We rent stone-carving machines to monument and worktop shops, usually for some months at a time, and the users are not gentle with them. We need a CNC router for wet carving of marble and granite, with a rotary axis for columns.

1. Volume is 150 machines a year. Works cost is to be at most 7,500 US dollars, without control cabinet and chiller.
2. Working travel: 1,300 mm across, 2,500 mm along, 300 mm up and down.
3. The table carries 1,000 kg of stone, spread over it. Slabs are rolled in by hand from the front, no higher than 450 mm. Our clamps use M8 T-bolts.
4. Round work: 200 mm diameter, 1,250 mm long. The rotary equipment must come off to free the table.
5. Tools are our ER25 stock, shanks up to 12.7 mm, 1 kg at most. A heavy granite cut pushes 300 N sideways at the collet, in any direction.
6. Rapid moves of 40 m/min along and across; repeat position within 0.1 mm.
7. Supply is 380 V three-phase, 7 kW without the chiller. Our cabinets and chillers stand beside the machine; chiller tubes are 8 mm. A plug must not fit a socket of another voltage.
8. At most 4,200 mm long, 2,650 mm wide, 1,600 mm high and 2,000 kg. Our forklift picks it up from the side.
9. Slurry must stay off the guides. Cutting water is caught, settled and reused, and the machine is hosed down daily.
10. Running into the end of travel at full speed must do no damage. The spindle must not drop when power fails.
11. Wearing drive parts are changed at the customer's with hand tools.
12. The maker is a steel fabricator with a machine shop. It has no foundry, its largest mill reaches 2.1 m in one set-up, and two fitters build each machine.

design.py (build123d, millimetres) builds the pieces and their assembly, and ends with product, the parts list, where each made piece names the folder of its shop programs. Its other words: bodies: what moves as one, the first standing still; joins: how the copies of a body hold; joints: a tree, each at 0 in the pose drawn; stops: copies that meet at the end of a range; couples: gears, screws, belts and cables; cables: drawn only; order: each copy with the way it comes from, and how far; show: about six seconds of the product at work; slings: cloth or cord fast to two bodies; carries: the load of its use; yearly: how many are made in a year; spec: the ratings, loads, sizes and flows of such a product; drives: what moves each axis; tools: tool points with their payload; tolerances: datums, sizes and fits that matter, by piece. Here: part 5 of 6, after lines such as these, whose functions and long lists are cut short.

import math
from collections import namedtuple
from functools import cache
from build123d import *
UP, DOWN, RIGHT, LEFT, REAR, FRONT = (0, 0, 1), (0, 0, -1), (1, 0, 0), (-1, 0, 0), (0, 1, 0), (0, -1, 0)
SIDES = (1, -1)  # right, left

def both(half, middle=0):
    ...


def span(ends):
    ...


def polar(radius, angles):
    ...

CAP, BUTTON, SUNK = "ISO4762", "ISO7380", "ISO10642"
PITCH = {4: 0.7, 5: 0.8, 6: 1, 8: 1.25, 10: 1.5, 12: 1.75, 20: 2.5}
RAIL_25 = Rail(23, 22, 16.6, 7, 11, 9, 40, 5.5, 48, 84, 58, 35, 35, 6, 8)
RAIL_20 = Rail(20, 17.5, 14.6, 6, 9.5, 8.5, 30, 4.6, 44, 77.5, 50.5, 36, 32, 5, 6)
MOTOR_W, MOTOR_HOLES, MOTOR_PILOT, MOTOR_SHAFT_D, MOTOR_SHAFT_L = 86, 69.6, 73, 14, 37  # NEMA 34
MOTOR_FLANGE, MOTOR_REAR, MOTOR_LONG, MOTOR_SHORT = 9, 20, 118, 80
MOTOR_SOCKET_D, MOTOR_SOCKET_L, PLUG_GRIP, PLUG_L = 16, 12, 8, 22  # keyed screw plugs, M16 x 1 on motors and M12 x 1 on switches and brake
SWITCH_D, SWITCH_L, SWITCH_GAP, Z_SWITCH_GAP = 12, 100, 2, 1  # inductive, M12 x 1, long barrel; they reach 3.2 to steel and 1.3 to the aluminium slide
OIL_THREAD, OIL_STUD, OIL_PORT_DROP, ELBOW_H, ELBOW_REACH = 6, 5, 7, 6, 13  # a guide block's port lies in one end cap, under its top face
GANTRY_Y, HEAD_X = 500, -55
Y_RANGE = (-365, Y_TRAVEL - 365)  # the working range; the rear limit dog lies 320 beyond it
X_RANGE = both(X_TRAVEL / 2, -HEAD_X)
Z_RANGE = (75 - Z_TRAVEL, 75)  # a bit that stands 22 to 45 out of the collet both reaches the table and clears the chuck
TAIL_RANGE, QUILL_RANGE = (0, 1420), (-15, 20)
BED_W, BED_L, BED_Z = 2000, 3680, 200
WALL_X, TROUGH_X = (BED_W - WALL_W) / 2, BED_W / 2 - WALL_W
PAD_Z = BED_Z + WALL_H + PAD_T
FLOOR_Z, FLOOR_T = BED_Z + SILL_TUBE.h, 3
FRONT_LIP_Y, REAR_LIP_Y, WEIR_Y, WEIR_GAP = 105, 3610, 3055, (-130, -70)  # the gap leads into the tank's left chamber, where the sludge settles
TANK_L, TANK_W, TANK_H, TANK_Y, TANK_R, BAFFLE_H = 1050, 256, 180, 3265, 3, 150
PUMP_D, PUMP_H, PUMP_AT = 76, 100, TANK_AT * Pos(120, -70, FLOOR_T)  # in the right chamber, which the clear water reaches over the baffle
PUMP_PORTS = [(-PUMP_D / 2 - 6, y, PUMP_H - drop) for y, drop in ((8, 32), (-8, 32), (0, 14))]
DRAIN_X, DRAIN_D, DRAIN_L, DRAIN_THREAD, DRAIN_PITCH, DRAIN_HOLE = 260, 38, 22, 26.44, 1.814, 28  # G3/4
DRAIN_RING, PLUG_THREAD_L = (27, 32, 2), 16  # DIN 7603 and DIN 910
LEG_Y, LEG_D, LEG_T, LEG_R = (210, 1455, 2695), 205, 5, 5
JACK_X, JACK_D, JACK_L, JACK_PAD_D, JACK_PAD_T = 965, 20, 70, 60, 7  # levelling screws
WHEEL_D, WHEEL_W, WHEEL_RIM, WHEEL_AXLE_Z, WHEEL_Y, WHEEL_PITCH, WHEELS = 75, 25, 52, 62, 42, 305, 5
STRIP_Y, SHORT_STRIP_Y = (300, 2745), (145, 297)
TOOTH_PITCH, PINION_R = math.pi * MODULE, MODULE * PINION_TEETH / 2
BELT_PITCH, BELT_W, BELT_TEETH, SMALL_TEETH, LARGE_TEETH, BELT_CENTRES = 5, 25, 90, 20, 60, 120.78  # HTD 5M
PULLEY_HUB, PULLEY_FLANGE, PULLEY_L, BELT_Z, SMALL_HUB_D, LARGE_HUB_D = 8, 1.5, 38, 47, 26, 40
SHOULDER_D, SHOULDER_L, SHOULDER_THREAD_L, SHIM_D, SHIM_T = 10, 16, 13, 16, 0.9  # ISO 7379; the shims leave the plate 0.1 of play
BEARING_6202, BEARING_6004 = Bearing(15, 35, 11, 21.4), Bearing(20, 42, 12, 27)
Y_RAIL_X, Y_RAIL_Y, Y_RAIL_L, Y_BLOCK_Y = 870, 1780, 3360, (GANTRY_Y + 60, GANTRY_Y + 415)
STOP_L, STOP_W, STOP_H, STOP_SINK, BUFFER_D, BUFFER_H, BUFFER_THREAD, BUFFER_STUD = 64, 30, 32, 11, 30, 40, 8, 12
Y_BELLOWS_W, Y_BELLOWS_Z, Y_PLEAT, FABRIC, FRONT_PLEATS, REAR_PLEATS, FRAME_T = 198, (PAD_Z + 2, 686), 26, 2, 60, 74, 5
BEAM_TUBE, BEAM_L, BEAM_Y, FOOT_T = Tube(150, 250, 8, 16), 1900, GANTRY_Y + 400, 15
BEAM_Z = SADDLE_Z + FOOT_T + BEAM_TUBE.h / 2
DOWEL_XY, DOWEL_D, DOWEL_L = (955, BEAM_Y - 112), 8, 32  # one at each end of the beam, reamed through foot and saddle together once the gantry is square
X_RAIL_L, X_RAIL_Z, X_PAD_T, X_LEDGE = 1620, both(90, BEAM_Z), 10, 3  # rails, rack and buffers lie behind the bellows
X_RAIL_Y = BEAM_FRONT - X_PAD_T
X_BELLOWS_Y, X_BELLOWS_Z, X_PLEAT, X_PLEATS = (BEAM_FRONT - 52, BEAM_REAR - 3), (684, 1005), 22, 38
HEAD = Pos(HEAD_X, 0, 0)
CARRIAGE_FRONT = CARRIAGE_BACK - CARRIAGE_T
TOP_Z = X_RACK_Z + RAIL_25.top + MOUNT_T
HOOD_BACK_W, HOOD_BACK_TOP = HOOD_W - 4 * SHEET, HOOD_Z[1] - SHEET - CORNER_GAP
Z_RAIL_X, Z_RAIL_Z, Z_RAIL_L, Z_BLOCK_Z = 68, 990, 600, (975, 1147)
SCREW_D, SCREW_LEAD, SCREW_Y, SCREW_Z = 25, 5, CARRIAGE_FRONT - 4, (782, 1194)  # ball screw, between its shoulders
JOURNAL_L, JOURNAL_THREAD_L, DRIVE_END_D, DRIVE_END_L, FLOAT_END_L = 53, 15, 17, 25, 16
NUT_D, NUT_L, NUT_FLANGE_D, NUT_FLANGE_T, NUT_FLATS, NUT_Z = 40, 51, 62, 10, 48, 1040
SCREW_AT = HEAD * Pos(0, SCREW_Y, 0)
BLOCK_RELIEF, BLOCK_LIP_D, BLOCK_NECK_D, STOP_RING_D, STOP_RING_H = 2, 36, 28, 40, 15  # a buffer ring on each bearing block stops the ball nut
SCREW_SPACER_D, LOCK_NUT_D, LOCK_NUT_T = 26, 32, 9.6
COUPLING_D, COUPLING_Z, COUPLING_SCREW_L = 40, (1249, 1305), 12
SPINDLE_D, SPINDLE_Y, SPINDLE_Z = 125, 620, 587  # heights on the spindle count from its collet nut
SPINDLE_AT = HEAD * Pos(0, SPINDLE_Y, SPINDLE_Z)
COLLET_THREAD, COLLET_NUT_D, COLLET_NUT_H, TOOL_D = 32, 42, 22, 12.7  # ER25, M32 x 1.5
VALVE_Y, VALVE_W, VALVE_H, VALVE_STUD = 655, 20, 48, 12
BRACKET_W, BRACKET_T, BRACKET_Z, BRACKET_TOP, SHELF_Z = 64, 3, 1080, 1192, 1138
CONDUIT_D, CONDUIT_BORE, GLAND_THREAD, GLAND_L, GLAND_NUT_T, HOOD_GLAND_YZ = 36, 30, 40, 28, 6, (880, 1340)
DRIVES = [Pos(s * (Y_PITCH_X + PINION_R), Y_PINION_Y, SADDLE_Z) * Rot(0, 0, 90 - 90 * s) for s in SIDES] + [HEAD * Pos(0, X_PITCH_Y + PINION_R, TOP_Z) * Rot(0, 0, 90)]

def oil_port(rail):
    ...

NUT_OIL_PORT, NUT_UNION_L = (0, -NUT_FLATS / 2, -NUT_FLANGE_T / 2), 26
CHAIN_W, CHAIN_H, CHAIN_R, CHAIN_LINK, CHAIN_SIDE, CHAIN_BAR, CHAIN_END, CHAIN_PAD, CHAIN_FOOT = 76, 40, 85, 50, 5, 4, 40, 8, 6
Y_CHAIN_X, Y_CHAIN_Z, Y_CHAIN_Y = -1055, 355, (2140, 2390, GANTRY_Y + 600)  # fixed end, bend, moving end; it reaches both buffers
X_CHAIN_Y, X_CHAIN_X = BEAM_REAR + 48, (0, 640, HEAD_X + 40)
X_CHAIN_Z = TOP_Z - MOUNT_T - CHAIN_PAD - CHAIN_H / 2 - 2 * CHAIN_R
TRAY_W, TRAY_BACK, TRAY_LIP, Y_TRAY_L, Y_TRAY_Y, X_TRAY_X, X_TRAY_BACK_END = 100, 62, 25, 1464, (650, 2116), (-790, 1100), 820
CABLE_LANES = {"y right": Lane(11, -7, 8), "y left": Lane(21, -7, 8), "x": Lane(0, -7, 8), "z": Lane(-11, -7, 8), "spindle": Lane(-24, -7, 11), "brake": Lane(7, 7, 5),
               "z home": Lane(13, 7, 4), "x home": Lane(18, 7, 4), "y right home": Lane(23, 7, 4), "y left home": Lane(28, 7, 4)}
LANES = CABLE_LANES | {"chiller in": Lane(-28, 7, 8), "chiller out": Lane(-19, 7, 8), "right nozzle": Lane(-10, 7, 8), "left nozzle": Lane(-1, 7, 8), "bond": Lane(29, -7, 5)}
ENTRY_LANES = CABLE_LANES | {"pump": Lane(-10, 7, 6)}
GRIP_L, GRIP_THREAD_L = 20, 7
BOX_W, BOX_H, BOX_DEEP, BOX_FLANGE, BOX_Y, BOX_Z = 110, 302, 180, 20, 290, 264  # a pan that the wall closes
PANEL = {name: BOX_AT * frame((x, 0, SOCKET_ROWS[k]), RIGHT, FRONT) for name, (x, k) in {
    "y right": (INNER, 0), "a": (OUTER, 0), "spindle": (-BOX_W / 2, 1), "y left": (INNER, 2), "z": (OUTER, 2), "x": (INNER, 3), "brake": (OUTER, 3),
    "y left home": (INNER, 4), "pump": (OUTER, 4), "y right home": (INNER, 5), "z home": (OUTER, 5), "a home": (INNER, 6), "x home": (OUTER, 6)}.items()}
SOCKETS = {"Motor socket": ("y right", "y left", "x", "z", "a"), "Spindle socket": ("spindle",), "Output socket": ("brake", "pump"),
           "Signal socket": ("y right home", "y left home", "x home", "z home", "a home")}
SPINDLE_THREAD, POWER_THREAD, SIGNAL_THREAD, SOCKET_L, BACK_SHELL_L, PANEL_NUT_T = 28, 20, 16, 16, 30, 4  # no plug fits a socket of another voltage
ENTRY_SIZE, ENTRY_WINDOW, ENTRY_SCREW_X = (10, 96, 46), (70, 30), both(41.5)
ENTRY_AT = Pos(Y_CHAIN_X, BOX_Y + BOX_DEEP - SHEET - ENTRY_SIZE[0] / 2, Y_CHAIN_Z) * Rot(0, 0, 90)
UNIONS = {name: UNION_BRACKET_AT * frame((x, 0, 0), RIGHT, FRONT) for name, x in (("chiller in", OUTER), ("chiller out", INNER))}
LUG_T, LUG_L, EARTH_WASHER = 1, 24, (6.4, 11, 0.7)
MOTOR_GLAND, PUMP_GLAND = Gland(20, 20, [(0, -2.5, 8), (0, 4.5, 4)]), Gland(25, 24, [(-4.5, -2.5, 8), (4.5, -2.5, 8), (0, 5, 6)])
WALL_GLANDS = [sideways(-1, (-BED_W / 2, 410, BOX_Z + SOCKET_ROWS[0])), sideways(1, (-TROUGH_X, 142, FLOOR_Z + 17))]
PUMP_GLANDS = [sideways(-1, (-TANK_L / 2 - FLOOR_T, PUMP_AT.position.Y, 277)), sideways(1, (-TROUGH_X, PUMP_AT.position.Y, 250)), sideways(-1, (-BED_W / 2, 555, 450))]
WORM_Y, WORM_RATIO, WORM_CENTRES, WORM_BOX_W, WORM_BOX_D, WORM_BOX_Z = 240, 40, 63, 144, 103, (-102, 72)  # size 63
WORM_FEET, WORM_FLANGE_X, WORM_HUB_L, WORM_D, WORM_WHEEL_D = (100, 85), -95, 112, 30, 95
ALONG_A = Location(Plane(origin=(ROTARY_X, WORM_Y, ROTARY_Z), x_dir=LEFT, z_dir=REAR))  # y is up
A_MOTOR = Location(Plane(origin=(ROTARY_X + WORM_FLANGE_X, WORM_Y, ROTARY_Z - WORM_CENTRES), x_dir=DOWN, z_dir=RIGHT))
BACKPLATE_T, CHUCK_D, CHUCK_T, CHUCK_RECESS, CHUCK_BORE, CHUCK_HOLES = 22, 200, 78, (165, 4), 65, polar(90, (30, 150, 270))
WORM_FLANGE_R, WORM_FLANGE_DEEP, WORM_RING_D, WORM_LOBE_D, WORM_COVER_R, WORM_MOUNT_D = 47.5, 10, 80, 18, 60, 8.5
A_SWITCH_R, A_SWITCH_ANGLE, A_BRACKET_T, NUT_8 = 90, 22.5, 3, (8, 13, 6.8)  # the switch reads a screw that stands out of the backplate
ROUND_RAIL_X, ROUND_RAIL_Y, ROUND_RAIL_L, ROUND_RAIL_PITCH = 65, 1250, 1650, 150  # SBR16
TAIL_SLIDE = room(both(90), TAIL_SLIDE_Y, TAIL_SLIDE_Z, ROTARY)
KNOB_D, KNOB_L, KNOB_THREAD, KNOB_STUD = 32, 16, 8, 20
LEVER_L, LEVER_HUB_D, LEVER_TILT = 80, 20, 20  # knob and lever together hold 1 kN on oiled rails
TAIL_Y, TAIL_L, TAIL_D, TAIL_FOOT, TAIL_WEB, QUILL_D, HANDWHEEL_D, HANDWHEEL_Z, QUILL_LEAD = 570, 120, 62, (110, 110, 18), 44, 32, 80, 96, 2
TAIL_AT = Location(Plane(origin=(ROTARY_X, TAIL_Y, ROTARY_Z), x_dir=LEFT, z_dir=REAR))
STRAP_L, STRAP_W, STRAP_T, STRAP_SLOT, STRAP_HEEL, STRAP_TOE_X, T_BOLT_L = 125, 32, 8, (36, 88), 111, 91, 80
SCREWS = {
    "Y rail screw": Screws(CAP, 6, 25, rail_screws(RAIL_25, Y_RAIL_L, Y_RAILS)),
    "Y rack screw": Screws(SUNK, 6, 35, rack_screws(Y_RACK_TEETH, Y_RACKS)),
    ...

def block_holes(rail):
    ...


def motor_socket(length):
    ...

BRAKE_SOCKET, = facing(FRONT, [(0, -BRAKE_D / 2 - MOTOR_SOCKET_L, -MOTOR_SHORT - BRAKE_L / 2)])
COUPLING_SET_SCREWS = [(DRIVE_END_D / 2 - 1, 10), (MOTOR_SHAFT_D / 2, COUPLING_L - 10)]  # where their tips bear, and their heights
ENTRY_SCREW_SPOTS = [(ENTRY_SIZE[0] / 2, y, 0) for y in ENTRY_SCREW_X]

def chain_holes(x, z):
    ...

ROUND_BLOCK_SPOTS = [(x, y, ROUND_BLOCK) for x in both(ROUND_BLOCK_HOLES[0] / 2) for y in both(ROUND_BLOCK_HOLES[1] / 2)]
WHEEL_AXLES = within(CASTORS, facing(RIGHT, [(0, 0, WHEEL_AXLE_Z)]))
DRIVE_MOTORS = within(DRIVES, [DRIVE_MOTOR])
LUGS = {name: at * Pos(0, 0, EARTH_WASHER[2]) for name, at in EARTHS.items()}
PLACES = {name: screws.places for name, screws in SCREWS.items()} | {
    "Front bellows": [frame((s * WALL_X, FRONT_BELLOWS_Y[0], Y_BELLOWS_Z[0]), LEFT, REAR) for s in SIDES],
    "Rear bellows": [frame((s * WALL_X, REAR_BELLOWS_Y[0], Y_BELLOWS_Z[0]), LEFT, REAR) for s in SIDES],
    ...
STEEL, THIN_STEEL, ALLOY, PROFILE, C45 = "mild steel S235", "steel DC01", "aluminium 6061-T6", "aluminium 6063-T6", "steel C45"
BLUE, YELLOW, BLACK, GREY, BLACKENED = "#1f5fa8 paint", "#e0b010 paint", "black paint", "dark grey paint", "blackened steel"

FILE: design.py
MADE = [
    (STEEL, BLUE, "Right wall, Left wall, Right rail pad, Left rail pad, Right rear rail pad, Left rear rail pad, Front end plate, Wall end plate, Front sill, Rear sill, Bearer, Front lip, Rear lip, "
                  "Right weir, Left weir, Trough floor, Tank, Tank end, Left tank end, Tank baffle, Drain socket, Table bar, Front leg plate, Arched leg plate, Rear leg plate, Leg end, Sole, Fork guide, Wall tie pad"),
    (THIN_STEEL, BLUE, "Right front cap, Left front cap, Rear cap, Y chain tray, Connector box, Union bracket"),
    (THIN_STEEL, YELLOW, "Right cover, Left cover, Cover outer side, Cover inner side, Hood front, Hood back, Right hood side, Left hood side"),
    (THIN_STEEL, BLACK, "X chain tray"),
    (STEEL, GREY, "Right saddle, Left saddle, Saddle skirt, Beam, Beam end plate, Right beam foot, Left beam foot, X rail pad, X rack pad, Bulkhead, Bellows runner, Beam tie pad"),
    (STEEL, BLACK, "Bellows frame, Front bellows frame, Right saddle front, Left saddle front, Saddle rear, Belt guard, Chain arm, Right cheek, Left cheek, Conduit bracket, Rotary base, A switch bracket, Apron strip"),
    (STEEL, YELLOW, "Transport strap"),
    (STEEL, BLACKENED, "Dog, Buffer block, Spring block, Lock block, Tail post, Thrust cap"),
    (C45, "zinc steel", "Strap"),
    (C45, "steel", "Y rack, X rack, Pinion shaft, Bearing housing, Bearing spacer, Pulley spacer, Screw spacer, Arbor"),
    (C45, BLACKENED, "Backplate"),
    ("spring steel", "steel", "Mesh spring"),
    (PROFILE, "aluminium", "Table strip, Short table strip"),
    (ALLOY, "aluminium", "Pivot plate, Motor post, Drive motor plate, Carriage, Top plate, Z motor plate, Upper bearing block, Lower bearing block, Nut housing, Slide plate, Clamp base, Clamp cap, Striker"),
    (ALLOY, BLACK, "Switch bracket, Pedestal, Tail slide"),
]


def bought(name, material="steel", finish=None, grams=None, threads=()):
    entry = {"bought": name, "material": material, "finish": finish or material, "grams": grams, "threads": list(threads)}
    return {key: value for key, value in entry.items() if value}


def thread(male, d, start, end, pitch=None):
    return {"male": male, "d": d, "pitch": pitch or PITCH[d], "from": list(start), "to": list(end)}


def stud(d, z0, z1, pitch=None):
    return thread(True, d, (0, 0, z0), (0, 0, z1), pitch)


def tapped(d, points, way, depth, pitch=None):
    return [thread(False, d, point, [p + depth * w for p, w in zip(point, way)], pitch) for point in points]


def bellows(name, grams):
    return bought(f"pleated bellows, PU-coated fabric, {name}", "fabric", "black fabric", grams)


def socket_thread(at, d):
    return [thread(True, d, at.position, (at * Pos(0, 0, -MOTOR_SOCKET_L)).position, 1)]


def motor(name, length, grams):
    unit = {MOTOR_LONG: "stepper motor NEMA 34 86x118, 8.5 N m 6 A", MOTOR_SHORT: "stepper motor NEMA 34 86x80, 4.5 N m 4.2 A"}[length] + ", keyed socket, IP65" + {"Z": ", with 24 V brake 2 N m"}.get(name, "")
    return {f"{name} motor flange": bought(unit, "aluminium", grams=160), f"{name} motor rotor": bought(unit, grams=0.3 * grams),
            f"{name} motor stator": bought(unit, finish=BLACK, grams=0.7 * grams - 160, threads=socket_thread(motor_socket(length), MOTOR_SOCKET_D))}


def guide(axis, rail, size, length, kg_per_m, block_grams):
    unit = f"profile rail guide {size} x {length}, with two blocks"
    threads = tapped(rail.thread, block_holes(rail), DOWN, rail.deep) + tapped(OIL_THREAD, [oil_port(rail)], LEFT, OIL_STUD + 1)
    return {f"{axis} rail": bought(unit, grams=kg_per_m * length), f"{axis} guide block": bought(unit, grams=block_grams, threads=threads)}


def panel_socket(thread, rating, grams):
    return bought(f"circular panel socket {thread}, {rating}, keyed, IP67 with sealed back shell", "zinc", "chrome", grams, [stud(thread, 0, -SOCKET_L, 1)])


def plug(thread, rating, grams):
    return bought(f"cable plug M{thread} x 1, {rating}, keyed, IP67", "PA6", "black plastic", grams, tapped(thread, ORIGIN, DOWN, PLUG_GRIP, 1))


def rings(name, unit):
    return {f"{name} {part} ring": bought(unit) for part in ("inner", "outer")}


def drag_chain(axis, length, fixed, bend, _):
    unit = f"drag chain 32 x 66, R85, {length} long, strain relief and M5 brass inserts in its ends"
    return {f"{axis} drag chain": bought(unit, "PA6", "black plastic", 1.3 * length, tapped(5, chain_holes(fixed - bend + CHAIN_END / 2, -CHAIN_H / 2), UP, CHAIN_FOOT)),
            f"{axis} chain end link": bought(unit, "PA6", "black plastic", threads=tapped(5, chain_holes(0, CHAIN_H / 2 + CHAIN_PAD), DOWN, CHAIN_PAD))}


SPINDLE, HOSE_SET = "spindle motor 5.5 kW 380 V 24000 rpm, water-cooled, 125 mm, ER25", "jointed coolant hose 1/4 with valve and round nozzle"
REDUCER, CHUCK, CASTOR = "worm reducer size 63, 40:1, NEMA 34 input", "three-jaw scroll chuck 200", "fixed castor 75 x 25"
TAILSTOCK, ROUND_GUIDE, BALL_SCREW = "tailstock MT2 with lead screw and handwheel", "supported round rail guide SBR16 x 1650, with two blocks", "ball screw 2505 with flanged nut"
ORIGIN = [(0, 0, 0)]
LOCK, OIL_FITTING = " with thread lock", [stud(OIL_THREAD, 0, -OIL_STUD)]
TURNING = ("Pulley screw", "Tension screw", "Thrust cap screw", "Arbor screw", "Backplate screw", "Chuck screw", "A home dog screw")  # they turn with their shaft, or hold a setting
UNDER_WATER, LOCKED_OTHERWISE = ("Table screw", "Worm box screw"), ("Earth screw", "Worm box screw")


def screw_entry(name, screws):
    """Button and countersunk screws clamp thin metal that shakes, so they are locked too."""
    locked = name in TURNING or screws.standard != CAP and name not in LOCKED_OTHERWISE
    finish = {"finish": "stainless steel"} if name in UNDER_WATER else {"finish": BLACKENED} if screws.standard == CAP else {}
    return {"bought": f"{screws.standard} M{screws.d}x{screws.length}" + " stainless A2" * (name in UNDER_WATER) + LOCK * locked} | finish


BOUGHT = {
    "Front bellows": bellows(f"198 x 66, {FRONT_PLEATS} pleats", 900),
    "Rear bellows": bellows(f"198 x 66, {REAR_PLEATS} pleats", 1050),
    "Left beam bellows": bellows(f"199 x 321 with a lip, {X_PLEATS} pleats", 850),
    "Right beam bellows": bellows(f"199 x 321 with a lip, {X_PLEATS} pleats", 850),
    "Slide bellows": bellows("flat, 228 wide", 90),
    "Slide apron": bought("rubber apron 210 x 90 x 3, punched", "rubber NBR", "black rubber"),
    **drag_chain("Y", 1800, *Y_CHAIN_Y),
    **drag_chain("X", 1550, *X_CHAIN_X),
    "Cable grip": bought(f"strain relief cable clamp, {len(LANES)} ways, M5 brass inserts", "PA6", "black plastic", threads=tapped(5, chain_holes(0, -CHAIN_H / 2), UP, GRIP_THREAD_L)),
    "Cable entry": bought(f"cable entry plate, {len(ENTRY_LANES)} ways with seals, IP65, M5 brass inserts", "PA6", "black plastic", threads=tapped(5, ENTRY_SCREW_SPOTS, LEFT, ENTRY_SIZE[0] - 1)),
    "Pump": bought("submersible water pump 24 V 60 W, 8 m head, IP68, with strainer and two outlets for 8 mm tube", "PP", "black plastic", 600),
    "Pump gland": bought("cable gland M25 x 1.5 with three-hole seal, IP68", "PA6", "black plastic", threads=[stud(PUMP_GLAND.thread, 0, -11, 1.5)]),
    "Pump gland nut": bought("gland nut M25 x 1.5", "PA6", "black plastic", threads=tapped(PUMP_GLAND.thread, ORIGIN, UP, GLAND_NUT_T, 1.5)),
    "Drain plug": bought("screw plug DIN 910 G3/4", "brass", threads=[stud(DRAIN_THREAD, 0, -PLUG_THREAD_L, DRAIN_PITCH)]),
    "Drain sealing ring": bought("flat sealing ring DIN 7603 27 x 32 x 2", "copper"),
    "Levelling screw": bought("levelling foot M20 x 70, pad 60", finish=BLACKENED, threads=[stud(JACK_D, JACK_PAD_T, JACK_L - 10)]),
    "Levelling nut": {"bought": "ISO4032 M20"},
    "Castor fork": bought(CASTOR, finish="zinc steel", grams=203),
    "Castor hub": bought(CASTOR, "PP", "light grey plastic", 45),
    "Castor tyre": bought(CASTOR, "TPU", "black plastic", 67),
    "Buffer": bought(f"polyurethane buffer {BUFFER_D} x {BUFFER_H}, 92 Shore A, M{BUFFER_THREAD}", "TPU", "black plastic", 45, [stud(BUFFER_THREAD, 0, -BUFFER_STUD)]),
    "Stop ring": bought(f"polyurethane buffer ring {BLOCK_NECK_D} x {STOP_RING_D} x {STOP_RING_H}, 92 Shore A", "TPU", "black plastic"),
    **guide("Y", RAIL_25, 25, Y_RAIL_L, 3.21, 510),
    **guide("X", RAIL_20, 20, X_RAIL_L, 2.21, 300),
    **guide("Z", RAIL_20, 20, Z_RAIL_L, 2.21, 300),
    "Motor socket": panel_socket(POWER_THREAD, "4 pins, 15 A", 45),
    "Spindle socket": panel_socket(SPINDLE_THREAD, "3 pins and earth, 500 V 25 A", 90),
    "Signal socket": panel_socket(SIGNAL_THREAD, "3 pins, 5 A", 25),
    "Output socket": panel_socket(SIGNAL_THREAD, "2 pins, 7 A", 25),
    "Motor plug": plug(MOTOR_SOCKET_D, "4 pins, 9 A", 20),
    "Sensor plug": plug(SWITCH_D, "4 pins, 4 A", 10),
    "Spindle socket nut": bought("panel nut M28 x 1", "brass", "chrome", threads=tapped(SPINDLE_THREAD, ORIGIN, UP, PANEL_NUT_T, 1)),
    "Water union": bought("push-in bulkhead union for 8 mm tube", "brass", "chrome", 24, [stud(SIGNAL_THREAD, 0, -SOCKET_L, 1)]),
    "Socket nut": bought("panel nut M20 x 1", "brass", "chrome", threads=tapped(POWER_THREAD, ORIGIN, UP, PANEL_NUT_T, 1)),
    "Small socket nut": bought("panel nut M16 x 1", "brass", "chrome", threads=tapped(SIGNAL_THREAD, ORIGIN, UP, PANEL_NUT_T, 1)),
    "Wall gland": bought("cable gland M20 x 1.5 with two-hole seal, IP68", "PA6", "black plastic", threads=[stud(MOTOR_GLAND.thread, 0, -11, 1.5)]),
    "Supply earth lug": bought("ring terminal M6, 10 mm2", "copper", "tin"),
    "Earth lug": bought("ring terminal M6, 2.5 to 6 mm2", "copper", "tin"),
    "Earth washer": bought("serrated lock washer DIN 6798 A M6", finish="zinc steel"),
    "Home switch": bought(f"inductive proximity switch M12 x 1, {SWITCH_L} long, 24 V NPN, 4 mm, IP67, keyed socket", "brass", "chrome", 45, [stud(SWITCH_D, 0, SWITCH_L, 1)]),
    "Switch nut": bought("panel nut M12 x 1", "brass", "chrome", threads=tapped(SWITCH_D, ORIGIN, UP, PANEL_NUT_T, 1)),
    "Dowel": {"bought": f"ISO2338 {DOWEL_D}x{DOWEL_L}"},
    **rings("Pinion bearing", "sealed ball bearing 6202 2RS"),
    **rings("Thrust bearing", "sealed angular contact ball bearing 7004 2RS"),
    **rings("Tail bearing", "sealed ball bearing 6004 2RS"),
    "Housing circlip": bought("retaining circlip for a 35 mm bore, DIN 472", "spring steel", "blackened spring steel"),
    "Shaft circlip": bought("retaining circlip for a 20 mm shaft, DIN 471", "spring steel", "blackened spring steel"),
    "Pinion key": bought("parallel key DIN 6885 A 5x5x25"),
    "Motor key": bought("parallel key DIN 6885 A 5x5x25"),
    "Arbor key": bought("parallel key DIN 6885 A 8x7x50"),
    "Large pulley": bought(f"timing pulley HTD 5M, {LARGE_TEETH} teeth, 25 wide, bore 15 with keyway", "aluminium"),
    "Small pulley": bought(f"timing pulley HTD 5M, {SMALL_TEETH} teeth, 25 wide, bore 14 with keyway", "aluminium",
                           threads=tapped(5, [(SMALL_HUB_D / 2, 0, PULLEY_HUB / 2)], LEFT, (SMALL_HUB_D - MOTOR_SHAFT_D) / 2)),
    "Pulley set screw": {"bought": f"ISO4026 M5x6{LOCK}"},
    "Belt": bought(f"timing belt HTD {BELT_TEETH * BELT_PITCH}-5M-{BELT_W}", "rubber", "black rubber", 38),
    "End washer": bought("large washer DIN 440 M6", finish="zinc steel"),
    "Post washer": {"bought": "ISO7089 M6"},
    "Spring washer": {"bought": "ISO7089 M6"},
    "Arbor washer": bought("large washer DIN 440 M10", finish=BLACKENED),
    "Shoulder screw": bought(f"shoulder screw 10 x 16, M8, ISO 7379, 12.9{LOCK}", finish=BLACKENED, threads=[stud(8, -SHOULDER_L, -SHOULDER_L - SHOULDER_THREAD_L)]),
    "Shim pack": bought("shim rings 10 x 16, DIN 988, picked to 0.9"),
    **motor("Drive", MOTOR_LONG, 3800),
    **motor("Z", MOTOR_SHORT, 2400),
    **motor("A", MOTOR_SHORT, 2400),
    "Ball screw": bought(BALL_SCREW, threads=[stud(BEARING_6004.bore, span(SCREW_Z) + JOURNAL_L - JOURNAL_THREAD_L, span(SCREW_Z) + JOURNAL_L, 1)]),
    "Ball nut": bought(BALL_SCREW, grams=368, threads=tapped(OIL_THREAD, [NUT_OIL_PORT], REAR, OIL_STUD + 1)),
    "Lock nut": bought("self-locking bearing nut GUK M20 x 1", finish=BLACKENED, threads=tapped(BEARING_6004.bore, ORIGIN, UP, LOCK_NUT_T, 1)),
    "Coupling": bought("jaw coupling 40 x 56, bores 14 and 17", "aluminium", threads=tapped(6, [(COUPLING_D / 2, 0, z) for _, z in COUPLING_SET_SCREWS], LEFT, 11.5)),
    "Coupling set screw": {"bought": f"ISO4026 M6x{COUPLING_SCREW_L}{LOCK}"},
    "Spindle housing": bought(SPINDLE, "stainless steel"),
    "Spindle nose cap": bought(SPINDLE),
    "Spindle rear cap": bought(SPINDLE, "aluminium"),
    "Spindle stator": bought(SPINDLE, finish="copper", grams=6200),
    "Spindle shaft": bought(SPINDLE, threads=[stud(COLLET_THREAD, 8, 24, 1.5)]),
    "Spindle front bearing": bought(SPINDLE, grams=380),
    "Spindle rear bearing": bought(SPINDLE, grams=75),
    "Collet": bought("collet ER25, 12.7"),
    "Collet nut": bought("collet nut ER25 UM, M32 x 1.5", finish=BLACKENED, threads=tapped(COLLET_THREAD, [(0, 0, COLLET_NUT_H)], DOWN, 16, 1.5)),
    "Nozzle valve": bought(HOSE_SET, "brass", "chrome", threads=[thread(True, 8, (0, 0, 0), (-VALVE_STUD, 0, 0))]),
    "Right jointed hose": bought(HOSE_SET, "acetal (POM)", "#1c3fb0 plastic"),
    "Left jointed hose": bought(HOSE_SET, "acetal (POM)", "#1c3fb0 plastic"),
    "Nozzle": bought(HOSE_SET, "acetal (POM)", "#e07a1c plastic"),
    "Conduit gland": bought("conduit gland M40 x 1.5", "PA6", "black plastic", threads=[stud(GLAND_THREAD, 0, -11, 1.5)]),
    "Gland nut": bought("gland nut M40 x 1.5", "PA6", "black plastic", threads=tapped(GLAND_THREAD, ORIGIN, UP, GLAND_NUT_T, 1.5)),
    "Oil distributor": bought("metering oil distributor, five ways, with nipple", "brass"),
    "Carriage oil distributor": bought("metering oil distributor, five ways, with end nipple", "brass"),
    "Saddle oil distributor": bought("metering oil distributor, three ways, with nipple", "aluminium", "black anodised aluminium"),
    "Oil elbow": bought("banjo elbow M6 for 3 mm oil tube", "brass", threads=OIL_FITTING),
    "Oil union": bought("long straight union M6 for 3 mm oil tube", "brass", threads=OIL_FITTING),
    "Rack oiler": bought("felt oiler M6 for 3 mm oil tube", "brass", threads=OIL_FITTING),
    "Worm box": bought(REDUCER, "aluminium", "#8c9294 paint", grams=2700, threads=tapped(6, [(-WORM_FLANGE_X, y, z) for y in both(MOTOR_HOLES / 2, -WORM_CENTRES) for z in both(MOTOR_HOLES / 2)], LEFT, 14)
                       + tapped(8, [(x, y, WORM_BOX_D / 2) for x, y in polar(WORM_FLANGE_R, both(A_SWITCH_ANGLE))], DOWN, WORM_FLANGE_DEEP)),
    "Worm": bought(REDUCER),
    "Worm wheel": bought(REDUCER, "bronze"),
    **{name: bought(REDUCER, grams=grams) for name, grams in (("Wheel bearing", 190), ("Worm input bearing", 80), ("Worm end bearing", 105))},
    **{name: bought(REDUCER, "rubber NBR", "black rubber") for name in ("Wheel seal", "Worm seal", "Worm end plug")},
    "Chuck body": bought(CHUCK, "cast iron", BLACKENED, threads=tapped(10, [(x, y, 0) for x, y in CHUCK_HOLES], UP, 20)),
    "Chuck jaw": bought(CHUCK),
    "Round rail": bought(ROUND_GUIDE, grams=2.56 * ROUND_RAIL_L),
    "Round rail block": bought(ROUND_GUIDE, "aluminium", grams=150, threads=tapped(5, ROUND_BLOCK_SPOTS, DOWN, 10)),
    "Lock knob": bought(f"fluted knob {KNOB_D}, M{KNOB_THREAD} x {KNOB_STUD} with brass tip", finish="black plastic", grams=20, threads=[stud(KNOB_THREAD, 0, KNOB_STUD)]),
    "Lock lever": bought(f"flat clamping lever {LEVER_L}, M{KNOB_THREAD} x {KNOB_STUD} with brass tip", "zinc", "black paint", threads=[stud(KNOB_THREAD, 0, KNOB_STUD)]),
    "Tailstock body": bought(TAILSTOCK, "cast iron", "#1c5a50 paint"),
    "Quill": bought(TAILSTOCK),
    "Handwheel": bought(TAILSTOCK, finish="chrome"),
    "T-bolt": bought(f"T-slot bolt M8 x {T_BOLT_L}, head 19 x 19 x 7", finish="zinc steel", threads=[stud(8, 20, T_BOLT_L)]),
    "Oil distributor nut": {"bought": "ISO7040 M5"},
    "Worm box nut": {"bought": "ISO7040 M8"},
    "A home dog nut": {"bought": "ISO4032 M8"},
    "Wing nut": {"bought": "DIN315 M8"},
    **{name: screw_entry(name, screws) for name, screws in SCREWS.items()},
}
BOUGHT["Z motor brake"] = BOUGHT["Z motor stator"] | {"grams": 900, "threads": socket_thread(BRAKE_SOCKET, SWITCH_D)}
PIECES = {name: {"folder": name.lower().replace(" ", "_"), "material": material, "finish": finish} for material, finish, names in MADE for name in names.split(", ")} | BOUGHT


# ---------------------------------------------------------------- what moves together, and what joins it


def every(names):
    """All copies of the pieces in a list such as "Sole, Dog"."""
    return [f"{name}-{k + 1}" for name in names.split(", ") for k in range(len(PLACES[name]))]


def some(names, *numbers):
    return [f"{name}-{k}" for name in names.split(", ") for k in numbers]


def share(names, k, shares=len(DRIVES)):
    """The copies of these pieces that belong to drive k."""
    return [copy for name in names.split(", ") for n, copy in enumerate(every(name)) if n * shares // len(PLACES[name]) == k]


def on_side(names, s):
    return [copy for name in names.split(", ") for copy, at in zip(every(name), PLACES[name]) if s * at.position.X > 0]


DRIVE_NAMES, DRIVE_BODIES, DRIVE_AXES = ("y right", "y left", "x"), ("gantry", "gantry", "carriage"), ("y", "y", "x")
DRIVE_FIXED = ("Pivot plate, Bearing housing, Pinion bearing outer ring, Housing circlip, Motor post, Drive motor plate, Post washer, Post screw, Drive motor flange, Drive motor stator, "
               "Drive motor screw, Belt, Housing screw, Shoulder screw, Shim pack, Spring block, Spring block screw, Mesh spring, Spring washer, Tension screw")
DRIVE_PINION = "Pinion shaft, Pinion bearing inner ring, Bearing spacer, Pulley spacer, Pinion key, Large pulley, End washer, Pulley screw"
DRIVE_ROTOR = "Drive motor rotor, Small pulley, Pulley set screw"
SPINDLE_FIXED = "Spindle housing, Spindle nose cap, Spindle rear cap, Spindle stator, Spindle front bearing, Spindle rear bearing"
BODIES = {
    "bed": [],
    "gantry": every("Right saddle, Left saddle, Y guide block, Saddle screw, Right saddle front, Left saddle front, Saddle rear, Saddle end screw, Saddle skirt, Skirt screw, Switch bracket, "
                    "Switch bracket screw, Belt guard, Belt guard screw, Chain arm, Chain arm screw, Y chain end link, Y chain moving screw, Beam, Beam end plate, Right beam foot, Left beam foot, Beam tie pad, Beam screw, "
                    "X rail pad, X rack pad, Bulkhead, Bellows runner, X rail, X rail screw, X rack, X rack screw, X stop screw, X home dog screw, X chain tray, X tray screw, X drag chain, X chain fixed screw, "
                    "Front bellows, Rear bellows, Right cover, Left cover, Cover outer side, Cover inner side, Cover screw, Saddle oil distributor")
    + some("Dowel, Home switch, Sensor plug, Motor plug, Rack oiler", 1, 2) + some("Buffer block, Buffer, Switch nut", 5, 6) + share("Oil elbow", 0) + some("Oil distributor screw", 3, 4, 5, 6)
    + ["Transport strap-2"] + some("Transport screw", 3, 4) + some("Earth washer, Earth screw", 4, 5) + some("Earth lug", 3, 4) + share(DRIVE_FIXED, 0) + share(DRIVE_FIXED, 1),
    "carriage": every("Carriage, X guide block, Carriage screw, Top plate, Top plate screw, Striker, Striker screw, Right cheek, Left cheek, Cheek screw, X chain end link, X chain moving screw, Z rail, Z rail screw, "
                      "Z motor plate, Z motor plate screw, Z motor flange, Z motor stator, Z motor brake, Z motor screw, Upper bearing block, Lower bearing block, Stop ring, Bearing block screw, Thrust bearing outer ring, "
                      "Tail bearing outer ring, Thrust cap, Thrust cap screw, Left beam bellows, Right beam bellows, Slide bellows, Hood front, Hood back, Right hood side, Left hood side, Hood screw, Hood back screw, "
                      "Carriage oil distributor")
    + some("Dowel, Home switch, Sensor plug, Motor plug", 3, 4) + some("Switch nut", 1, 2, 3, 4) + share("Oil elbow", 1) + some("Oil distributor screw", 7, 8) + some("Conduit gland, Gland nut", 2)
    + some("Sensor plug, Earth washer, Earth screw", 6) + ["Earth lug-5", "Rack oiler-3"] + share(DRIVE_FIXED, 2),
    "slide": every(f"Slide plate, Z guide block, Slide screw, Nut housing, Nut housing screw, Ball nut, Ball nut screw, Oil union, Clamp base, Clamp cap, Clamp foot screw, Clamp screw, {SPINDLE_FIXED}, "
                   "Nozzle valve, Right jointed hose, Left jointed hose, Nozzle, Conduit bracket, Conduit bracket screw, Oil distributor, Oil distributor nut, Slide apron, Apron strip, Apron screw")
    + some("Dowel", 5, 6) + share("Oil elbow", 2) + some("Oil distributor screw", 1, 2) + some("Conduit gland, Gland nut", 1),
    "spindle": every("Spindle shaft, Collet, Collet nut"),
    "z screw": every("Ball screw, Thrust bearing inner ring, Tail bearing inner ring, Shaft circlip, Screw spacer, Lock nut, Coupling, Coupling set screw, Z motor rotor") + ["Motor key-4"],
    "chuck": every("Worm wheel, Arbor, Arbor key, Arbor washer, Arbor screw, Backplate, Backplate screw, Chuck body, Chuck jaw, Chuck screw, A home dog screw, A home dog nut"),
    "worm": every("Worm, A motor rotor") + ["Motor key-5"],
    "tailstock": every("Tail slide, Round rail block, Tail slide screw, Lock block, Lock block screw, Lock knob, Lock lever, Tailstock body, Tailstock screw") + some("Tail post, Tail post screw", 3),
    "quill": ["Quill-1"],
    "handwheel": ["Handwheel-1"],
    **{f"{name} pinion": share(DRIVE_PINION, k) for k, name in enumerate(DRIVE_NAMES)},
    **{f"{name} rotor": share(DRIVE_ROTOR, k) + [f"Motor key-{k + 1}"] for k, name in enumerate(DRIVE_NAMES)},

    **{f"wheel {k + 1}": share("Castor hub, Castor tyre", k, WHEELS) for k in range(WHEELS)},
}


def joined(kind, these, those):
    return [[a, b, kind] for a in these for b in those]


def paired(kind, these, those):
    return [[a, b, kind] for a, b in zip(these, those)]


WALLS = every("Right wall, Left wall")
LEG_PLATE_COPIES = [copy for plates in zip(every("Front leg plate, Arched leg plate"), every("Rear leg plate")) for copy in plates]
RAIL_PADS = "Right rail pad, Left rail pad, Right rear rail pad, Left rear rail pad"
JOINS = [
    *joined("weld", every("Front sill, Rear sill, Bearer, Trough floor, Front lip, Rear lip") + LEG_PLATE_COPIES, WALLS),  # the trough is seal-welded all round
    *[join for s, wall in zip(SIDES, WALLS) for join in joined("weld", on_side(f"{RAIL_PADS}, Front end plate, Wall end plate, Right weir, Left weir, Fork guide, Wall tie pad", s), [wall])],
    *joined("weld", every("Bearer, Front lip, Rear lip, Right weir, Left weir, Table bar, Tank, Tank end, Left tank end, Tank baffle"), ["Trough floor-1"]),
    *paired("weld", every("Front lip, Rear lip, Right weir"), every("Front sill, Rear sill, Tank baffle")),
    *joined("weld", every("Tank end, Left tank end, Tank baffle, Drain socket"), ["Tank-1"]),
    ["Pump-1", "Tank-1", "rests"],
    *[join for k in range(len(LEG_Y)) for join in joined("weld", share("Leg end, Sole", k, len(LEG_Y)), LEG_PLATE_COPIES[2 * k:2 * k + 2])],
    *joined("weld", every("Beam end plate, Right beam foot, Left beam foot, X rail pad, X rack pad, Bulkhead, Beam tie pad"), ["Beam-1"]),
    *joined("weld", every("Bellows runner"), every("Bulkhead")),
    *paired("weld", every("Cover outer side, Cover inner side"), 2 * every("Right cover, Left cover")),
    *joined("weld", every("Right hood side, Left hood side"), ["Hood back-1"]),
    *paired("press", every("Dowel"), every("Right saddle, Left saddle") + 2 * ["Upper bearing block-1"] + 2 * ["Slide plate-1"]),
    *paired("glue", every("Stop ring"), every("Lower bearing block, Upper bearing block")),
    *[join for k in range(len(DRIVES)) for join in joined("press", share("Pinion bearing outer ring", k), share("Bearing housing", k))],
    *paired("snap", every("Housing circlip, Shaft circlip"), every("Bearing housing, Ball screw")),
    ["Clamp cap-1", "Spindle housing-1", "clamp"],
    *paired("glue", every("Front bellows, Rear bellows"), every("Front bellows frame, Bellows frame")),
    *paired("glue", every("Front bellows, Rear bellows"), every("Right saddle front, Left saddle front, Saddle rear")),
    *paired("glue", every("Right beam bellows, Left beam bellows"), every("Bulkhead")),
    *paired("glue", every("Right beam bellows, Left beam bellows"), every("Right cheek, Left cheek")),
    *joined("glue", ["Slide bellows-1"], every("Z motor plate, Slide plate")),
]


def joint(name, kind, on, moves, at, axis, travel=None, **words):
    return {"name": name, "type": kind, "on": on, "moves": moves, "at": list(at.position), "axis": list(axis)} | ({"range": list(travel)} if travel else {}) | words


PINION_RATIO = math.degrees(1 / PINION_R)  # degrees a millimetre
JOINTS = [
    joint("y", "slide", "bed", "gantry", Pos(0, BEAM_Y, PAD_Z), REAR, Y_RANGE),
    joint("x", "slide", "gantry", "carriage", HEAD * Pos(0, X_RAIL_Y, BEAM_Z), RIGHT, X_RANGE),
    joint("z", "slide", "carriage", "slide", HEAD * Pos(0, CARRIAGE_FRONT, sum(Z_BLOCK_Z) / 2), UP, Z_RANGE),
    joint("spindle", "hinge", "slide", "spindle", SPINDLE_AT, UP),
    joint("a", "hinge", "bed", "chuck", ALONG_A, REAR),
    joint("z screw", "hinge", "carriage", "z screw", SCREW_AT * Pos(0, 0, NUT_Z), UP),
    joint("worm", "hinge", "bed", "worm", A_MOTOR, RIGHT),
    joint("tailstock", "slide", "bed", "tailstock", TAIL_SLIDE.at, REAR, TAIL_RANGE, holds_by=["Lock lever-1", "Round rail-1"]),
    joint("quill", "slide", "tailstock", "quill", TAIL_AT, REAR, QUILL_RANGE, holds_by=["Handwheel-1", "Quill-1"]),
    joint("handwheel", "hinge", "tailstock", "handwheel", TAIL_AT, REAR),
    *[joint(f"{name} pinion", "hinge", on, f"{name} pinion", at, UP) for name, on, at in zip(DRIVE_NAMES, DRIVE_BODIES, DRIVES)],
    *[joint(f"{name} rotor", "hinge", on, f"{name} rotor", at, UP) for name, on, at in zip(DRIVE_NAMES, DRIVE_BODIES, DRIVE_MOTORS)],
    *[joint(f"wheel {k + 1}", "hinge", "bed", f"wheel {k + 1}", at, RIGHT) for k, at in enumerate(WHEEL_AXLES)],
]
COUPLES = [
    *[{"follows": f"{name} pinion", "drive": axis, "ratio": sign * PINION_RATIO, "between": [f"Pinion shaft-{k + 1}", rack]}
      for k, (name, axis, sign, rack) in enumerate(zip(DRIVE_NAMES, DRIVE_AXES, (1, -1, -1), every("Y rack, X rack")))],
    *[{"follows": f"{name} rotor", "drive": f"{name} pinion", "between": [f"Small pulley-{k + 1}", f"Large pulley-{k + 1}"], "belt": f"Belt-{k + 1}"} for k, name in enumerate(DRIVE_NAMES)],
    {"follows": "z screw", "drive": "z", "ratio": -360 / SCREW_LEAD, "between": ["Ball screw-1", "Ball nut-1"], "unit": True},
    {"follows": "worm", "drive": "a", "ratio": WORM_RATIO, "between": ["Worm-1", "Worm wheel-1"], "unit": True},
    {"follows": "handwheel", "drive": "quill", "ratio": 360 / QUILL_LEAD, "between": ["Handwheel-1", "Quill-1"], "unit": True},
]
# A stepper's torque falls to about a third at its top speed; rated and peak are those at cutting feeds, and speed is the rapid traverse
RACK_DRIVE = {"rated": 760, "peak": 1200, "speed": 667}  # 4 and 6.5 N m at the motor, 3:1, pinion radius 15
AXIS_DRIVES = [
    *[{"joint": axis, "by": share("Drive motor stator, Drive motor rotor", k)} | RACK_DRIVE for k, axis in enumerate(DRIVE_AXES)],
    {"joint": "z", "by": every("Z motor stator, Z motor rotor"), "rated": 2500, "peak": 4000, "speed": 100, "brake": True},
    {"joint": "spindle", "by": every("Spindle stator, Spindle shaft"), "rated": 2.2, "peak": 3.3, "speed": 24000 * 6},
    {"joint": "a", "by": every("A motor stator, A motor rotor"), "rated": 60, "peak": 100, "speed": 120},
]


# ---------------------------------------------------------------- order of assembly


def put(these, way, travel):
    return [{"put": every(these) if isinstance(these, str) else these, "from": list(way), "travel": travel}]


def led(these, *path):
    return [{"put": these, "path": [list(move) for move in path]}]


def place_of(copy):
    name, number = copy.rsplit("-", 1)
    return PLACES[name][int(number) - 1]


def along_axis(these, travel=None, sign=1):
    """Each from the way that its own z points; those from one way go in one step."""
    ways = {}
    for copy in every(these) if isinstance(these, str) else these:
        ways.setdefault(tuple(round(sign * v, 3) + 0 for v in Plane(place_of(copy)).z_dir), []).append(copy)
    return [step for way, alike in ways.items() for step in put(alike, way, travel or SCREWS[alike[0].rsplit("-", 1)[0]].length + 30)]


def group(name, *steps):
    return [{"group": name, "steps": [step for run in steps for step in run]}]


def rail_steps(rails, blocks, screws, reach, way, shift):
    """The blocks are pushed along their rails for the screws that lie within their reach."""
    hidden = [screw for screw in every(screws) if any((place_of(screw).position - place_of(block).position).length < reach for block in every(blocks))]
    return [*put(share(f"{rails}, {blocks}", 0, 2), way, 150), *put(share(f"{rails}, {blocks}", 1, 2), way, 150),
            *along_axis([screw for screw in every(screws) if screw not in hidden]), along_axis(hidden)[0] | {"aside": {block: list(shift) for block in every(blocks)}}]


def belt_drive(k):
    mine, name = lambda names: share(names, k), DRIVE_NAMES[k]
    way = lambda *local: [round(v, 3) + 0 for v in (DRIVES[k] * Pos(*local)).position - DRIVES[k].position]
    inner, outer = mine("Pinion bearing inner ring"), mine("Pinion bearing outer ring")
    return [
        *group(f"{name} motor", put(mine("Drive motor flange, Drive motor stator, Drive motor rotor"), UP, 150), put([f"Motor key-{k + 1}"], way(0, -1, 0), 30), put(mine("Drive motor plate"), DOWN, 60),
               along_axis(mine("Drive motor screw"), 150), put(mine("Small pulley"), DOWN, 60), along_axis(mine("Pulley set screw"), 15)),
        *group(f"{name} drive", put(mine("Pivot plate"), UP, 50), put(mine("Bearing housing"), UP, 80), along_axis(mine("Housing screw")),
               put([inner[1], outer[1]], DOWN, 80), put(mine("Bearing spacer"), DOWN, 80), put([inner[0], outer[0]], DOWN, 40),
               put(mine("Housing circlip"), DOWN, 20), put(mine("Pinion shaft"), DOWN, 130), put(mine("Pulley spacer"), UP, 60), put(mine("Pinion key"), way(0, 1, 0), 30), put(mine("Large pulley"), UP, 60),
               put(mine("End washer"), UP, 20), along_axis(mine("Pulley screw")), put(mine("Motor post"), UP, 80), put([f"@{name} motor"], UP, 100), [{"put": mine("Belt"), "in_place": "opened"}],
               put(mine("Post washer"), UP, 150), along_axis(mine("Post screw"), 200),
               put(mine("Spring block"), UP, 30), along_axis(mine("Mesh spring"), 40), along_axis(mine("Spring washer"), 40), along_axis(mine("Tension screw"), 80)),
        *put([f"@{name} drive"], UP, 300), *along_axis(mine("Shim pack"), 200), *along_axis(mine("Shoulder screw"), 200), *along_axis(mine("Spring block screw"), 200),
    ]


def from_sides(names, travel, sign=1):
    return [step for s in SIDES for step in put(on_side(names, s), (sign * s, 0, 0), travel)]


def earthed(*numbers):
    lugs = every("Supply earth lug, Earth lug")
    return [*along_axis(some("Earth washer", *numbers), 30), *along_axis([lugs[k - 1] for k in numbers], 30), *along_axis(some("Earth screw", *numbers))]


ORDER = [
    # bed
    *put("Right wall", UP, 500), *put("Front sill, Rear sill, Bearer", LEFT, 100), *put("Left wall", LEFT, 100), *put("Trough floor", UP, 400),
    *group("tank", put("Tank", UP, 200), put("Tank end, Left tank end", UP, 200), put("Drain socket", DOWN, 50)), *put(["@tank"], DOWN, 200), *put("Tank baffle", UP, 300),
    *put("Front lip, Rear lip, Right weir, Left weir, Table bar", UP, 400), *put("Right rail pad, Left rail pad", UP, 100), *put("Right rear rail pad, Left rear rail pad", UP, 100),
    *put("Front end plate", FRONT, 100), *put("Wall end plate", REAR, 100), *put(LEG_PLATE_COPIES, DOWN, 200), *put("Sole, Fork guide", DOWN, 50), *from_sides("Leg end, Wall tie pad", 100),
    *put("Levelling screw", DOWN, 100), *[step for s in SIDES for step in led(on_side("Levelling nut", s), (0, 0, 45), (-150 * s, 0, 0), (0, 0, -150))], *put("Drain sealing ring", DOWN, 50), *put("Drain plug", DOWN, 50),
    *[step for gland in every("Pump gland, Wall gland") for step in along_axis([gland], 30)], *along_axis("Pump gland nut", 30, -1), *put("Pump", UP, 300),
    *rail_steps("Y rail", "Y guide block", "Y rail screw", 50, UP, (0, 150, 0)), *along_axis(share("Oil elbow", 0), 20), *put("Y rack", UP, 100), *along_axis("Y rack screw"),
    *put(every("Buffer block")[:4], UP, 100), *along_axis("Y stop screw"), *along_axis(every("Buffer")[:4], 30),
    *put("Bellows frame", UP, 100), *along_axis("Y frame screw"), *put("Front bellows frame", FRONT, 100), *along_axis("Front frame screw"),
    *from_sides("Dog", 100), *along_axis("Dog screw", 100), *put(["Transport strap-1"], RIGHT, 100), *along_axis(some("Transport screw", 1, 2)), *put("Table strip, Short table strip", UP, 400), *along_axis("Table screw"),
    *[step for k in range(WHEELS) for step in put(share("Castor fork, Castor hub, Castor tyre", k, WHEELS), UP, 150)], *along_axis("Castor screw", 12),
    # gantry
    *[step for k, hand in ((1, "Right"), (2, "Left")) for step in group(f"{hand} saddle", put(f"{hand} saddle", UP, 50), along_axis(some("Rack oiler", k), 20)) + put([f"@{hand} saddle"], UP, 100)],
    *along_axis("Saddle screw"), *put("Right saddle front, Left saddle front, Saddle rear", UP, 150), *along_axis("Saddle end screw"),
    *from_sides("Saddle skirt", 50, -1), *along_axis("Skirt screw"), *from_sides("Switch bracket", 50), *along_axis("Switch bracket screw"), *put(some("Home switch", 1, 2), DOWN, 100), *put(some("Switch nut", 5, 6), DOWN, 45),
    *from_sides("Belt guard", 50), *along_axis("Belt guard screw"), *put("Chain arm", LEFT, 100), *along_axis("Chain arm screw"),
    *along_axis("Saddle oil distributor", 30), *along_axis(some("Oil distributor screw", 3, 4, 5, 6)),
    *group("beam", put("Beam", UP, 300), put("X rail pad", FRONT, 50), put("X rack pad", UP, 50), put("Bulkhead", UP, 350), put("Bellows runner", UP, 100), put("Right beam foot, Left beam foot, Beam tie pad", DOWN, 50),
           from_sides("Beam end plate", 50)),
    *put(["@beam"], UP, 300), *along_axis("Beam screw"), *put(["Transport strap-2"], DOWN, 50), *along_axis(some("Transport screw", 3, 4)), *along_axis(some("Dowel", 1, 2), 60, -1),
    *rail_steps("X rail", "X guide block", "X rail screw", 46, FRONT, (300, 0, 0)), *along_axis(share("Oil elbow", 1), 20), *put("X rack", UP, 100), *along_axis("X rack screw"),
    *put(some("Buffer block", 5, 6), UP, 100), *along_axis("X stop screw"), *along_axis(some("Buffer", 5, 6), 30), *along_axis("X home dog screw"), *put("X chain tray", REAR, 150), *along_axis("X tray screw"),
    *put("Y chain tray", LEFT, 150), *along_axis("Y tray screw"), *put("Y drag chain, Y chain end link", REAR, 1800), *put("Cable grip", FRONT, 50),
    *along_axis("Y chain fixed screw, Y chain moving screw, Cable grip screw"),
    # carriage
    *put("Carriage", FRONT, 100), *along_axis("Carriage screw"),
    *group("top plate", put("Top plate", UP, 50), put("Striker", DOWN, 30), along_axis("Striker screw"), along_axis(["Rack oiler-3"], 20), put(["Home switch-3"], UP, 100), put(["Switch nut-1"], DOWN, 60), put(["Switch nut-2"], UP, 40),
           put(["Sensor plug-3"], UP, 30)),
    *put(["@top plate"], UP, 100), *along_axis("Top plate screw"), *along_axis("Carriage oil distributor", 30), *along_axis(some("Oil distributor screw", 7, 8)),
    *[step for s, cheek in zip(SIDES, every("Right cheek, Left cheek")) for step in led([cheek], (50 * s, 0, 0), (0, -28, 0), (0, 0, 400))], *along_axis("Cheek screw"),
    *put("X drag chain, X chain end link", RIGHT, 1200), *along_axis("X chain fixed screw, X chain moving screw"),
    *put(["Home switch-4"], REAR, 100), *put(["Switch nut-3"], FRONT, 40), *put(["Switch nut-4"], REAR, 80), *earthed(1, 2, 3, 4, 5, 6),
    # slide and spindle
    *rail_steps("Z rail", "Z guide block", "Z rail screw", 46, FRONT, (0, 0, -80)), *along_axis(share("Oil elbow", 2), 20),
    *group("upper block", put("Upper bearing block", UP, 50), put(["Stop ring-2"], DOWN, 30)), *group("lower block", put("Lower bearing block", UP, 50), put(["Stop ring-1"], UP, 30)),
    *group("ball screw", put("Ball screw, Ball nut", UP, 100), put("Nut housing", UP, 300), along_axis("Ball nut screw"), put(["@upper block"], UP, 150),
           *[put(share("Thrust bearing inner ring, Thrust bearing outer ring", k, 2), UP, 100) for k in range(2)], put("Thrust cap", UP, 80), along_axis("Thrust cap screw"),
           put("Screw spacer", UP, 80), put("Lock nut", UP, 60),
           put(["@lower block"], DOWN, 60), put("Tail bearing inner ring, Tail bearing outer ring", DOWN, 50), put("Shaft circlip", DOWN, 40)),
    *put(["@ball screw"], FRONT, 100), *along_axis("Bearing block screw"), *along_axis(some("Dowel", 3, 4), 60, -1), *put("Z motor plate", UP, 100), *along_axis("Z motor plate screw"),
    *group("z motor", put("Z motor flange, Z motor stator, Z motor rotor, Z motor brake", UP, 150), put(["Motor key-4"], FRONT, 30), put("Coupling", DOWN, 60), along_axis(["Coupling set screw-2"], 30)),
    *put(["@z motor"], UP, 100), *along_axis("Z motor screw", 150), *along_axis(["Coupling set screw-1"], 30),
    *put("Slide plate", FRONT, 100), *along_axis("Slide screw, Nut housing screw"), *put("Slide apron", FRONT, 50), *put("Apron strip", FRONT, 50), *along_axis("Apron screw"), *along_axis("Oil union", 50), *put("Clamp base", FRONT, 100), *along_axis("Clamp foot screw", 100),
    *put(f"{SPINDLE_FIXED}, Spindle shaft", FRONT, 150), *put("Clamp cap", FRONT, 100), *along_axis("Clamp screw"), *along_axis(some("Dowel", 5, 6), 60, -1), *put("Collet", DOWN, 50), *put("Collet nut", DOWN, 50),
    *put("Conduit bracket", FRONT, 150), *along_axis("Conduit bracket screw"), *put(["Conduit gland-1"], UP, 60), *led(["Gland nut-1"], (0, 0, -20), (0, -100, 0)),
    *put("Oil distributor", UP, 50), *along_axis(some("Oil distributor screw", 1, 2)), *led(every("Oil distributor nut"), (0, 0, -12), (80, 0, 0)),
    # drives
    *belt_drive(0), *belt_drive(1), *belt_drive(2), *put(["Conduit gland-2"], LEFT, 50), *put(["Gland nut-2"], RIGHT, 30),
    # rotary set
    *group("a motor", put("A motor flange, A motor stator, A motor rotor", LEFT, 100), put(["Motor key-5"], REAR, 30)),
    *group("a home dog", put("A home dog screw", FRONT, 30), put("A home dog nut", REAR, 30)),
    *group("arbor", put("Arbor", REAR, 100), put("Arbor key", UP, 30), put("Backplate", REAR, 50), along_axis("Backplate screw", 150), put(["@a home dog"], FRONT, 30),
           put("Chuck body, Chuck jaw", REAR, 100), along_axis("Chuck screw")),
    *group("tail slide", put("Tail slide", UP, 50), along_axis(["Tail post-3"], 20), along_axis(["Tail post screw-3"])),
    *group("rotary set", put("Rotary base", UP, 50), put("Pedestal", UP, 50), put("Worm box, Worm, Worm wheel, Wheel bearing, Wheel seal, Worm input bearing, Worm end bearing, Worm seal, Worm end plug", UP, 100),
           along_axis("Worm box screw"), *[led(every("Worm box nut")[k::2], (0, 0, 12), (0, -60 * s, 0)) for k, s in enumerate(SIDES)],
           put(["@a motor"], LEFT, 100), along_axis("A motor screw", 100),
           put("A switch bracket", REAR, 30), along_axis("A switch bracket screw"), put(["Home switch-5"], REAR, 100), put(["Switch nut-7"], REAR, 20), put(["Switch nut-8"], FRONT, 100),
           rail_steps("Round rail", "Round rail block", "Round rail screw", 32, UP, (0, 60, 0)), put(some("Tail post", 1, 2), UP, 60), along_axis(some("Tail post screw", 1, 2)),
           put(["@arbor"], REAR, 200), put("Arbor washer", FRONT, 30), along_axis("Arbor screw"),
           put("Lock block", UP, 50), led(["@tail slide"], (0, 0, 5), (0, 100, 0), (0, 0, 100)), along_axis("Tail slide screw, Lock block screw"), along_axis("Lock knob, Lock lever", 50),
           put("Tailstock body, Quill, Handwheel", REAR, 200), along_axis("Tailstock screw")),
    *led(["@rotary set"], (0, 0, 20), (0, 1000, 0), (0, 0, 600)),
    *[step for copy in every("T-bolt") for step in put([copy], REAR, round(STRIP_Y[1] + 50 - place_of(copy).position.Y))], *put("Strap", UP, 80), *along_axis("Heel screw"), *put("Wing nut", UP, 80),
    # connectors, bellows and covers
    *group("connector box", put("Connector box", LEFT, 100), put(", ".join(SOCKETS), FRONT, 70), led(every("Spindle socket nut, Socket nut") + every("Small socket nut")[2:], (0, 60, 0), (150, 0, 0)),
           put("Cable entry", RIGHT, 120), along_axis("Cable entry screw")),
    *put(["@connector box"], LEFT, 150), *along_axis("Connector box screw"),
    *put("Union bracket", LEFT, 100), *along_axis("Union bracket screw"), *put("Water union", FRONT, 50), *put(some("Small socket nut", 1, 2), REAR, 30),
    *along_axis(every("Motor plug") + every("Sensor plug")[3:], 15), *along_axis(some("Sensor plug", 1, 2), 50),
    *put("Front bellows, Rear bellows", UP, 350), *led(every("Left beam bellows, Right beam bellows"), (0, -30, 0), (0, 0, 350)), *put("Slide bellows", FRONT, 200),
    *[step for s, hand, way in ((1, "Right", RIGHT), (-1, "Left", LEFT))
      for step in group(f"{hand} cover", put(f"{hand} cover", UP, 400), put(on_side("Cover outer side", s), way, 50), put(on_side("Cover inner side", s), (-s, 0, 0), 50)) + put([f"@{hand} cover"], UP, 400)],
    *along_axis("Cover screw"),
    *group("hood", put("Hood back", UP, 100), put("Right hood side", RIGHT, 50), put("Left hood side", LEFT, 50)),
    *put(["@hood"], REAR, 450), *along_axis("Hood back screw"), *put("Hood front", UP, 800), *along_axis("Hood screw"),
    *put(["Nozzle valve-1", "Right jointed hose-1", "Nozzle-1"], RIGHT, 100), *put(["Nozzle valve-2", "Left jointed hose-1", "Nozzle-2"], LEFT, 100),
    *put("Right front cap, Left front cap", FRONT, 200), *along_axis("Front cap screw"), *put("Rear cap", REAR, 150), *along_axis("Rear cap screw"),
]


# ---------------------------------------------------------------- cables and tubes

RISER_Y, WINDOW_X = X_CHAIN_Y, -85


def via(body, *stations, at=Location()):
    """Stations are (point, direction), in the frame `at`."""
    return [[body, [round(v, 1) for v in (at * Pos(*point)).position], [round(v, 2) + 0 for v in (at * Pos(*way)).position - at.position]] for point, way in stations]


def backward(stations):
    return [[body, point, [-v + 0 for v in way]] for body, point, way in stations[::-1]]


def behind(name):
    return via("bed", ((0, 0, -SOCKET_L - BACK_SHELL_L), DOWN), at=PANEL[name])


def out_of_the_box(name):
    u, v, _ = ENTRY_LANES[name]
    return behind(name) + via("bed", *[((along, -u, v), RIGHT) for along in both(ENTRY_SIZE[0])], at=ENTRY_AT)


def through(at, gland, k, way):
    """Through hole k of a gland: outward if way is 1, inward if it is -1."""
    x, y, _ = gland.holes[k]
    return via("bed", *[((x, y, z), (0, 0, way)) for z in (-12, gland.length + 1)[::way]], at=at)


def from_the_pump(k):
    """Over the baffle, out of the tank's left end, and forward inside the left wall."""
    (x, y, _), (tank, wall, out) = PUMP_GLAND.holes[k], PUMP_GLANDS
    return (via("bed", (PUMP_PORTS[k], LEFT), at=PUMP_AT) + via("bed", ((x, y, -TANK_L / 2 - WEIR_GAP[1] - 20), UP), at=tank) + through(tank, PUMP_GLAND, k, 1) + through(wall, PUMP_GLAND, k, -1)
            + via("bed", *[((x - WALL_X, along, BED_Z + 20 + y), FRONT) for along in (TANK_Y - 200, 800)], ((x - WALL_X, 565, 370), (0, -0.2, 1))) + through(out, PUMP_GLAND, k, 1))


def from_the_union(name):
    return via("bed", ((0, 0, -SOCKET_L), DOWN), ((0, 0, -BOX_DEEP), DOWN), at=UNIONS[name])


def into_the_gutter(name, k):
    """Through the left wall into the gutter behind the front lip."""
    (_, y, d), outside, inside = MOTOR_GLAND.holes[k], *WALL_GLANDS
    return (behind(name) + via("bed", ((0, 70, 55), FRONT), at=outside)[:k] + through(outside, MOTOR_GLAND, k, -1) + via("bed", ((-WALL_X, 280, FLOOR_Z + 8 + y), FRONT)) + through(inside, MOTOR_GLAND, k, 1)
            + via("bed", *[((x, 133 + 8 * k, FLOOR_Z + d / 2 + 0.5), RIGHT) for x in (-690, 150 + 70 * k)]))


def up_the_y_chain(name):
    """Through the grip, along the tray and round the chain."""
    u, v, _ = LANES[name]
    x, (fixed, bend, moving), top = Y_CHAIN_X + u, Y_CHAIN_Y, Y_CHAIN_Z + 2 * CHAIN_R - v
    return ((out_of_the_box(name) if name in CABLE_LANES else [])
            + via("bed", *[((x, y, Y_CHAIN_Z + v), REAR) for y in (Y_TRAY_Y[0] - 5, fixed, bend)], ((x, bend + CHAIN_R - v, Y_CHAIN_Z + CHAIN_R), UP), ((x, bend, top), FRONT))
            + via("gantry", ((x, moving, top), FRONT), ((x, RISER_Y - v, top + 77), UP)))


def round_the_x_chain(name, start):
    """Along the beam's tray, round the chain and up through the top plate."""
    u, v, _ = LANES[name]
    y, (fixed, bend, moving), top = X_CHAIN_Y - u, X_CHAIN_X, X_CHAIN_Z + 2 * CHAIN_R - v
    return (via("gantry", *[((x, y, X_CHAIN_Z + v), RIGHT) for x in (start, fixed, bend)], ((bend + CHAIN_R - v, y, X_CHAIN_Z + CHAIN_R), UP), ((bend, y, top), LEFT))
            + via("carriage", ((moving - HEAD_X, y, top), LEFT), ((WINDOW_X + 45, y, top), LEFT), ((WINDOW_X - v, y, TOP_Z), UP), at=HEAD))


def into_the_hood(name):
    u, v, _ = LANES[name]
    return (up_the_y_chain(name) + via("gantry", ((Y_CHAIN_X + u, RISER_Y - v, X_CHAIN_Z - 110), UP), ((Y_CHAIN_X + 110, RISER_Y - v, X_CHAIN_Z - u), RIGHT))
            + round_the_x_chain(name, X_TRAY_X[0] - 20))


def conduit(a=0, b=0, inside=True):
    """From the left cheek's gland to the bracket's; a and b set a line off the conduit's middle."""
    y, z = HOOD_GLAND_YZ
    mouth = -HOOD_BACK_W / 2 - GLAND_L
    return (via("carriage", *[((x, y + a, z + b), LEFT) for x in ([mouth + 50, mouth] if inside else [mouth])], at=HEAD)
            + via("carriage", ((-205, 790 + a / 2, 1225 + b), (-0.25, -0.7, -0.65)), ((-228, 665, 1148 + b), (-0.1, -1, -0.05)), at=HEAD * Pos(a / 2, 0, 0))
            + via("slide", ((-190, 603 - a, 1200 + b), (0.7, -0.1, 0.7)), ((-85, 600 - a, 1238 + b), RIGHT), ((b, SPINDLE_Y - a, SHELF_Z + GLAND_L), DOWN), at=HEAD)
            + via("slide", ((b, SPINDLE_Y - a, SHELF_Z - 12), DOWN), at=HEAD)[:inside])


def to_the_spindle(name, a, b, *stations):
    u, v, _ = LANES[name]
    return into_the_hood(name) + via("carriage", ((WINDOW_X - v, X_CHAIN_Y - u - 20, 1160), (0, -0.5, 0.85)), ((-45, 920 + a, 1290 + b), (0, -0.5, 0.85)), at=HEAD) + conduit(a, b) + via("slide", *stations, at=HEAD)


def through_the_beam(v):
    y, z = BEAM_Y + v, BEAM_Z + v
    return via("gantry", ((-1085, y + 35, 690), (-0.3, -0.7, 0.65)), ((-1085, y, z - 60), UP), ((-1010, y, z), RIGHT), ((1000, y, z), RIGHT))


def plug_end(body, at):
    return via(body, ((0, 0, PLUG_L), DOWN), at=at)


def lug_end(body, name):
    return via(body, ((LUG_L, 0, 3.5), LEFT), at=LUGS[name])


def cable(d, *ways, finish="black rubber"):
    return {"d": d, "finish": finish, "through": [station for way in ways for station in way]}


def hose(*ways):
    return cable(8, *ways, finish="black plastic")


def earth_wire(d, *ways):
    return cable(d, *ways, finish="#7fb032 plastic")
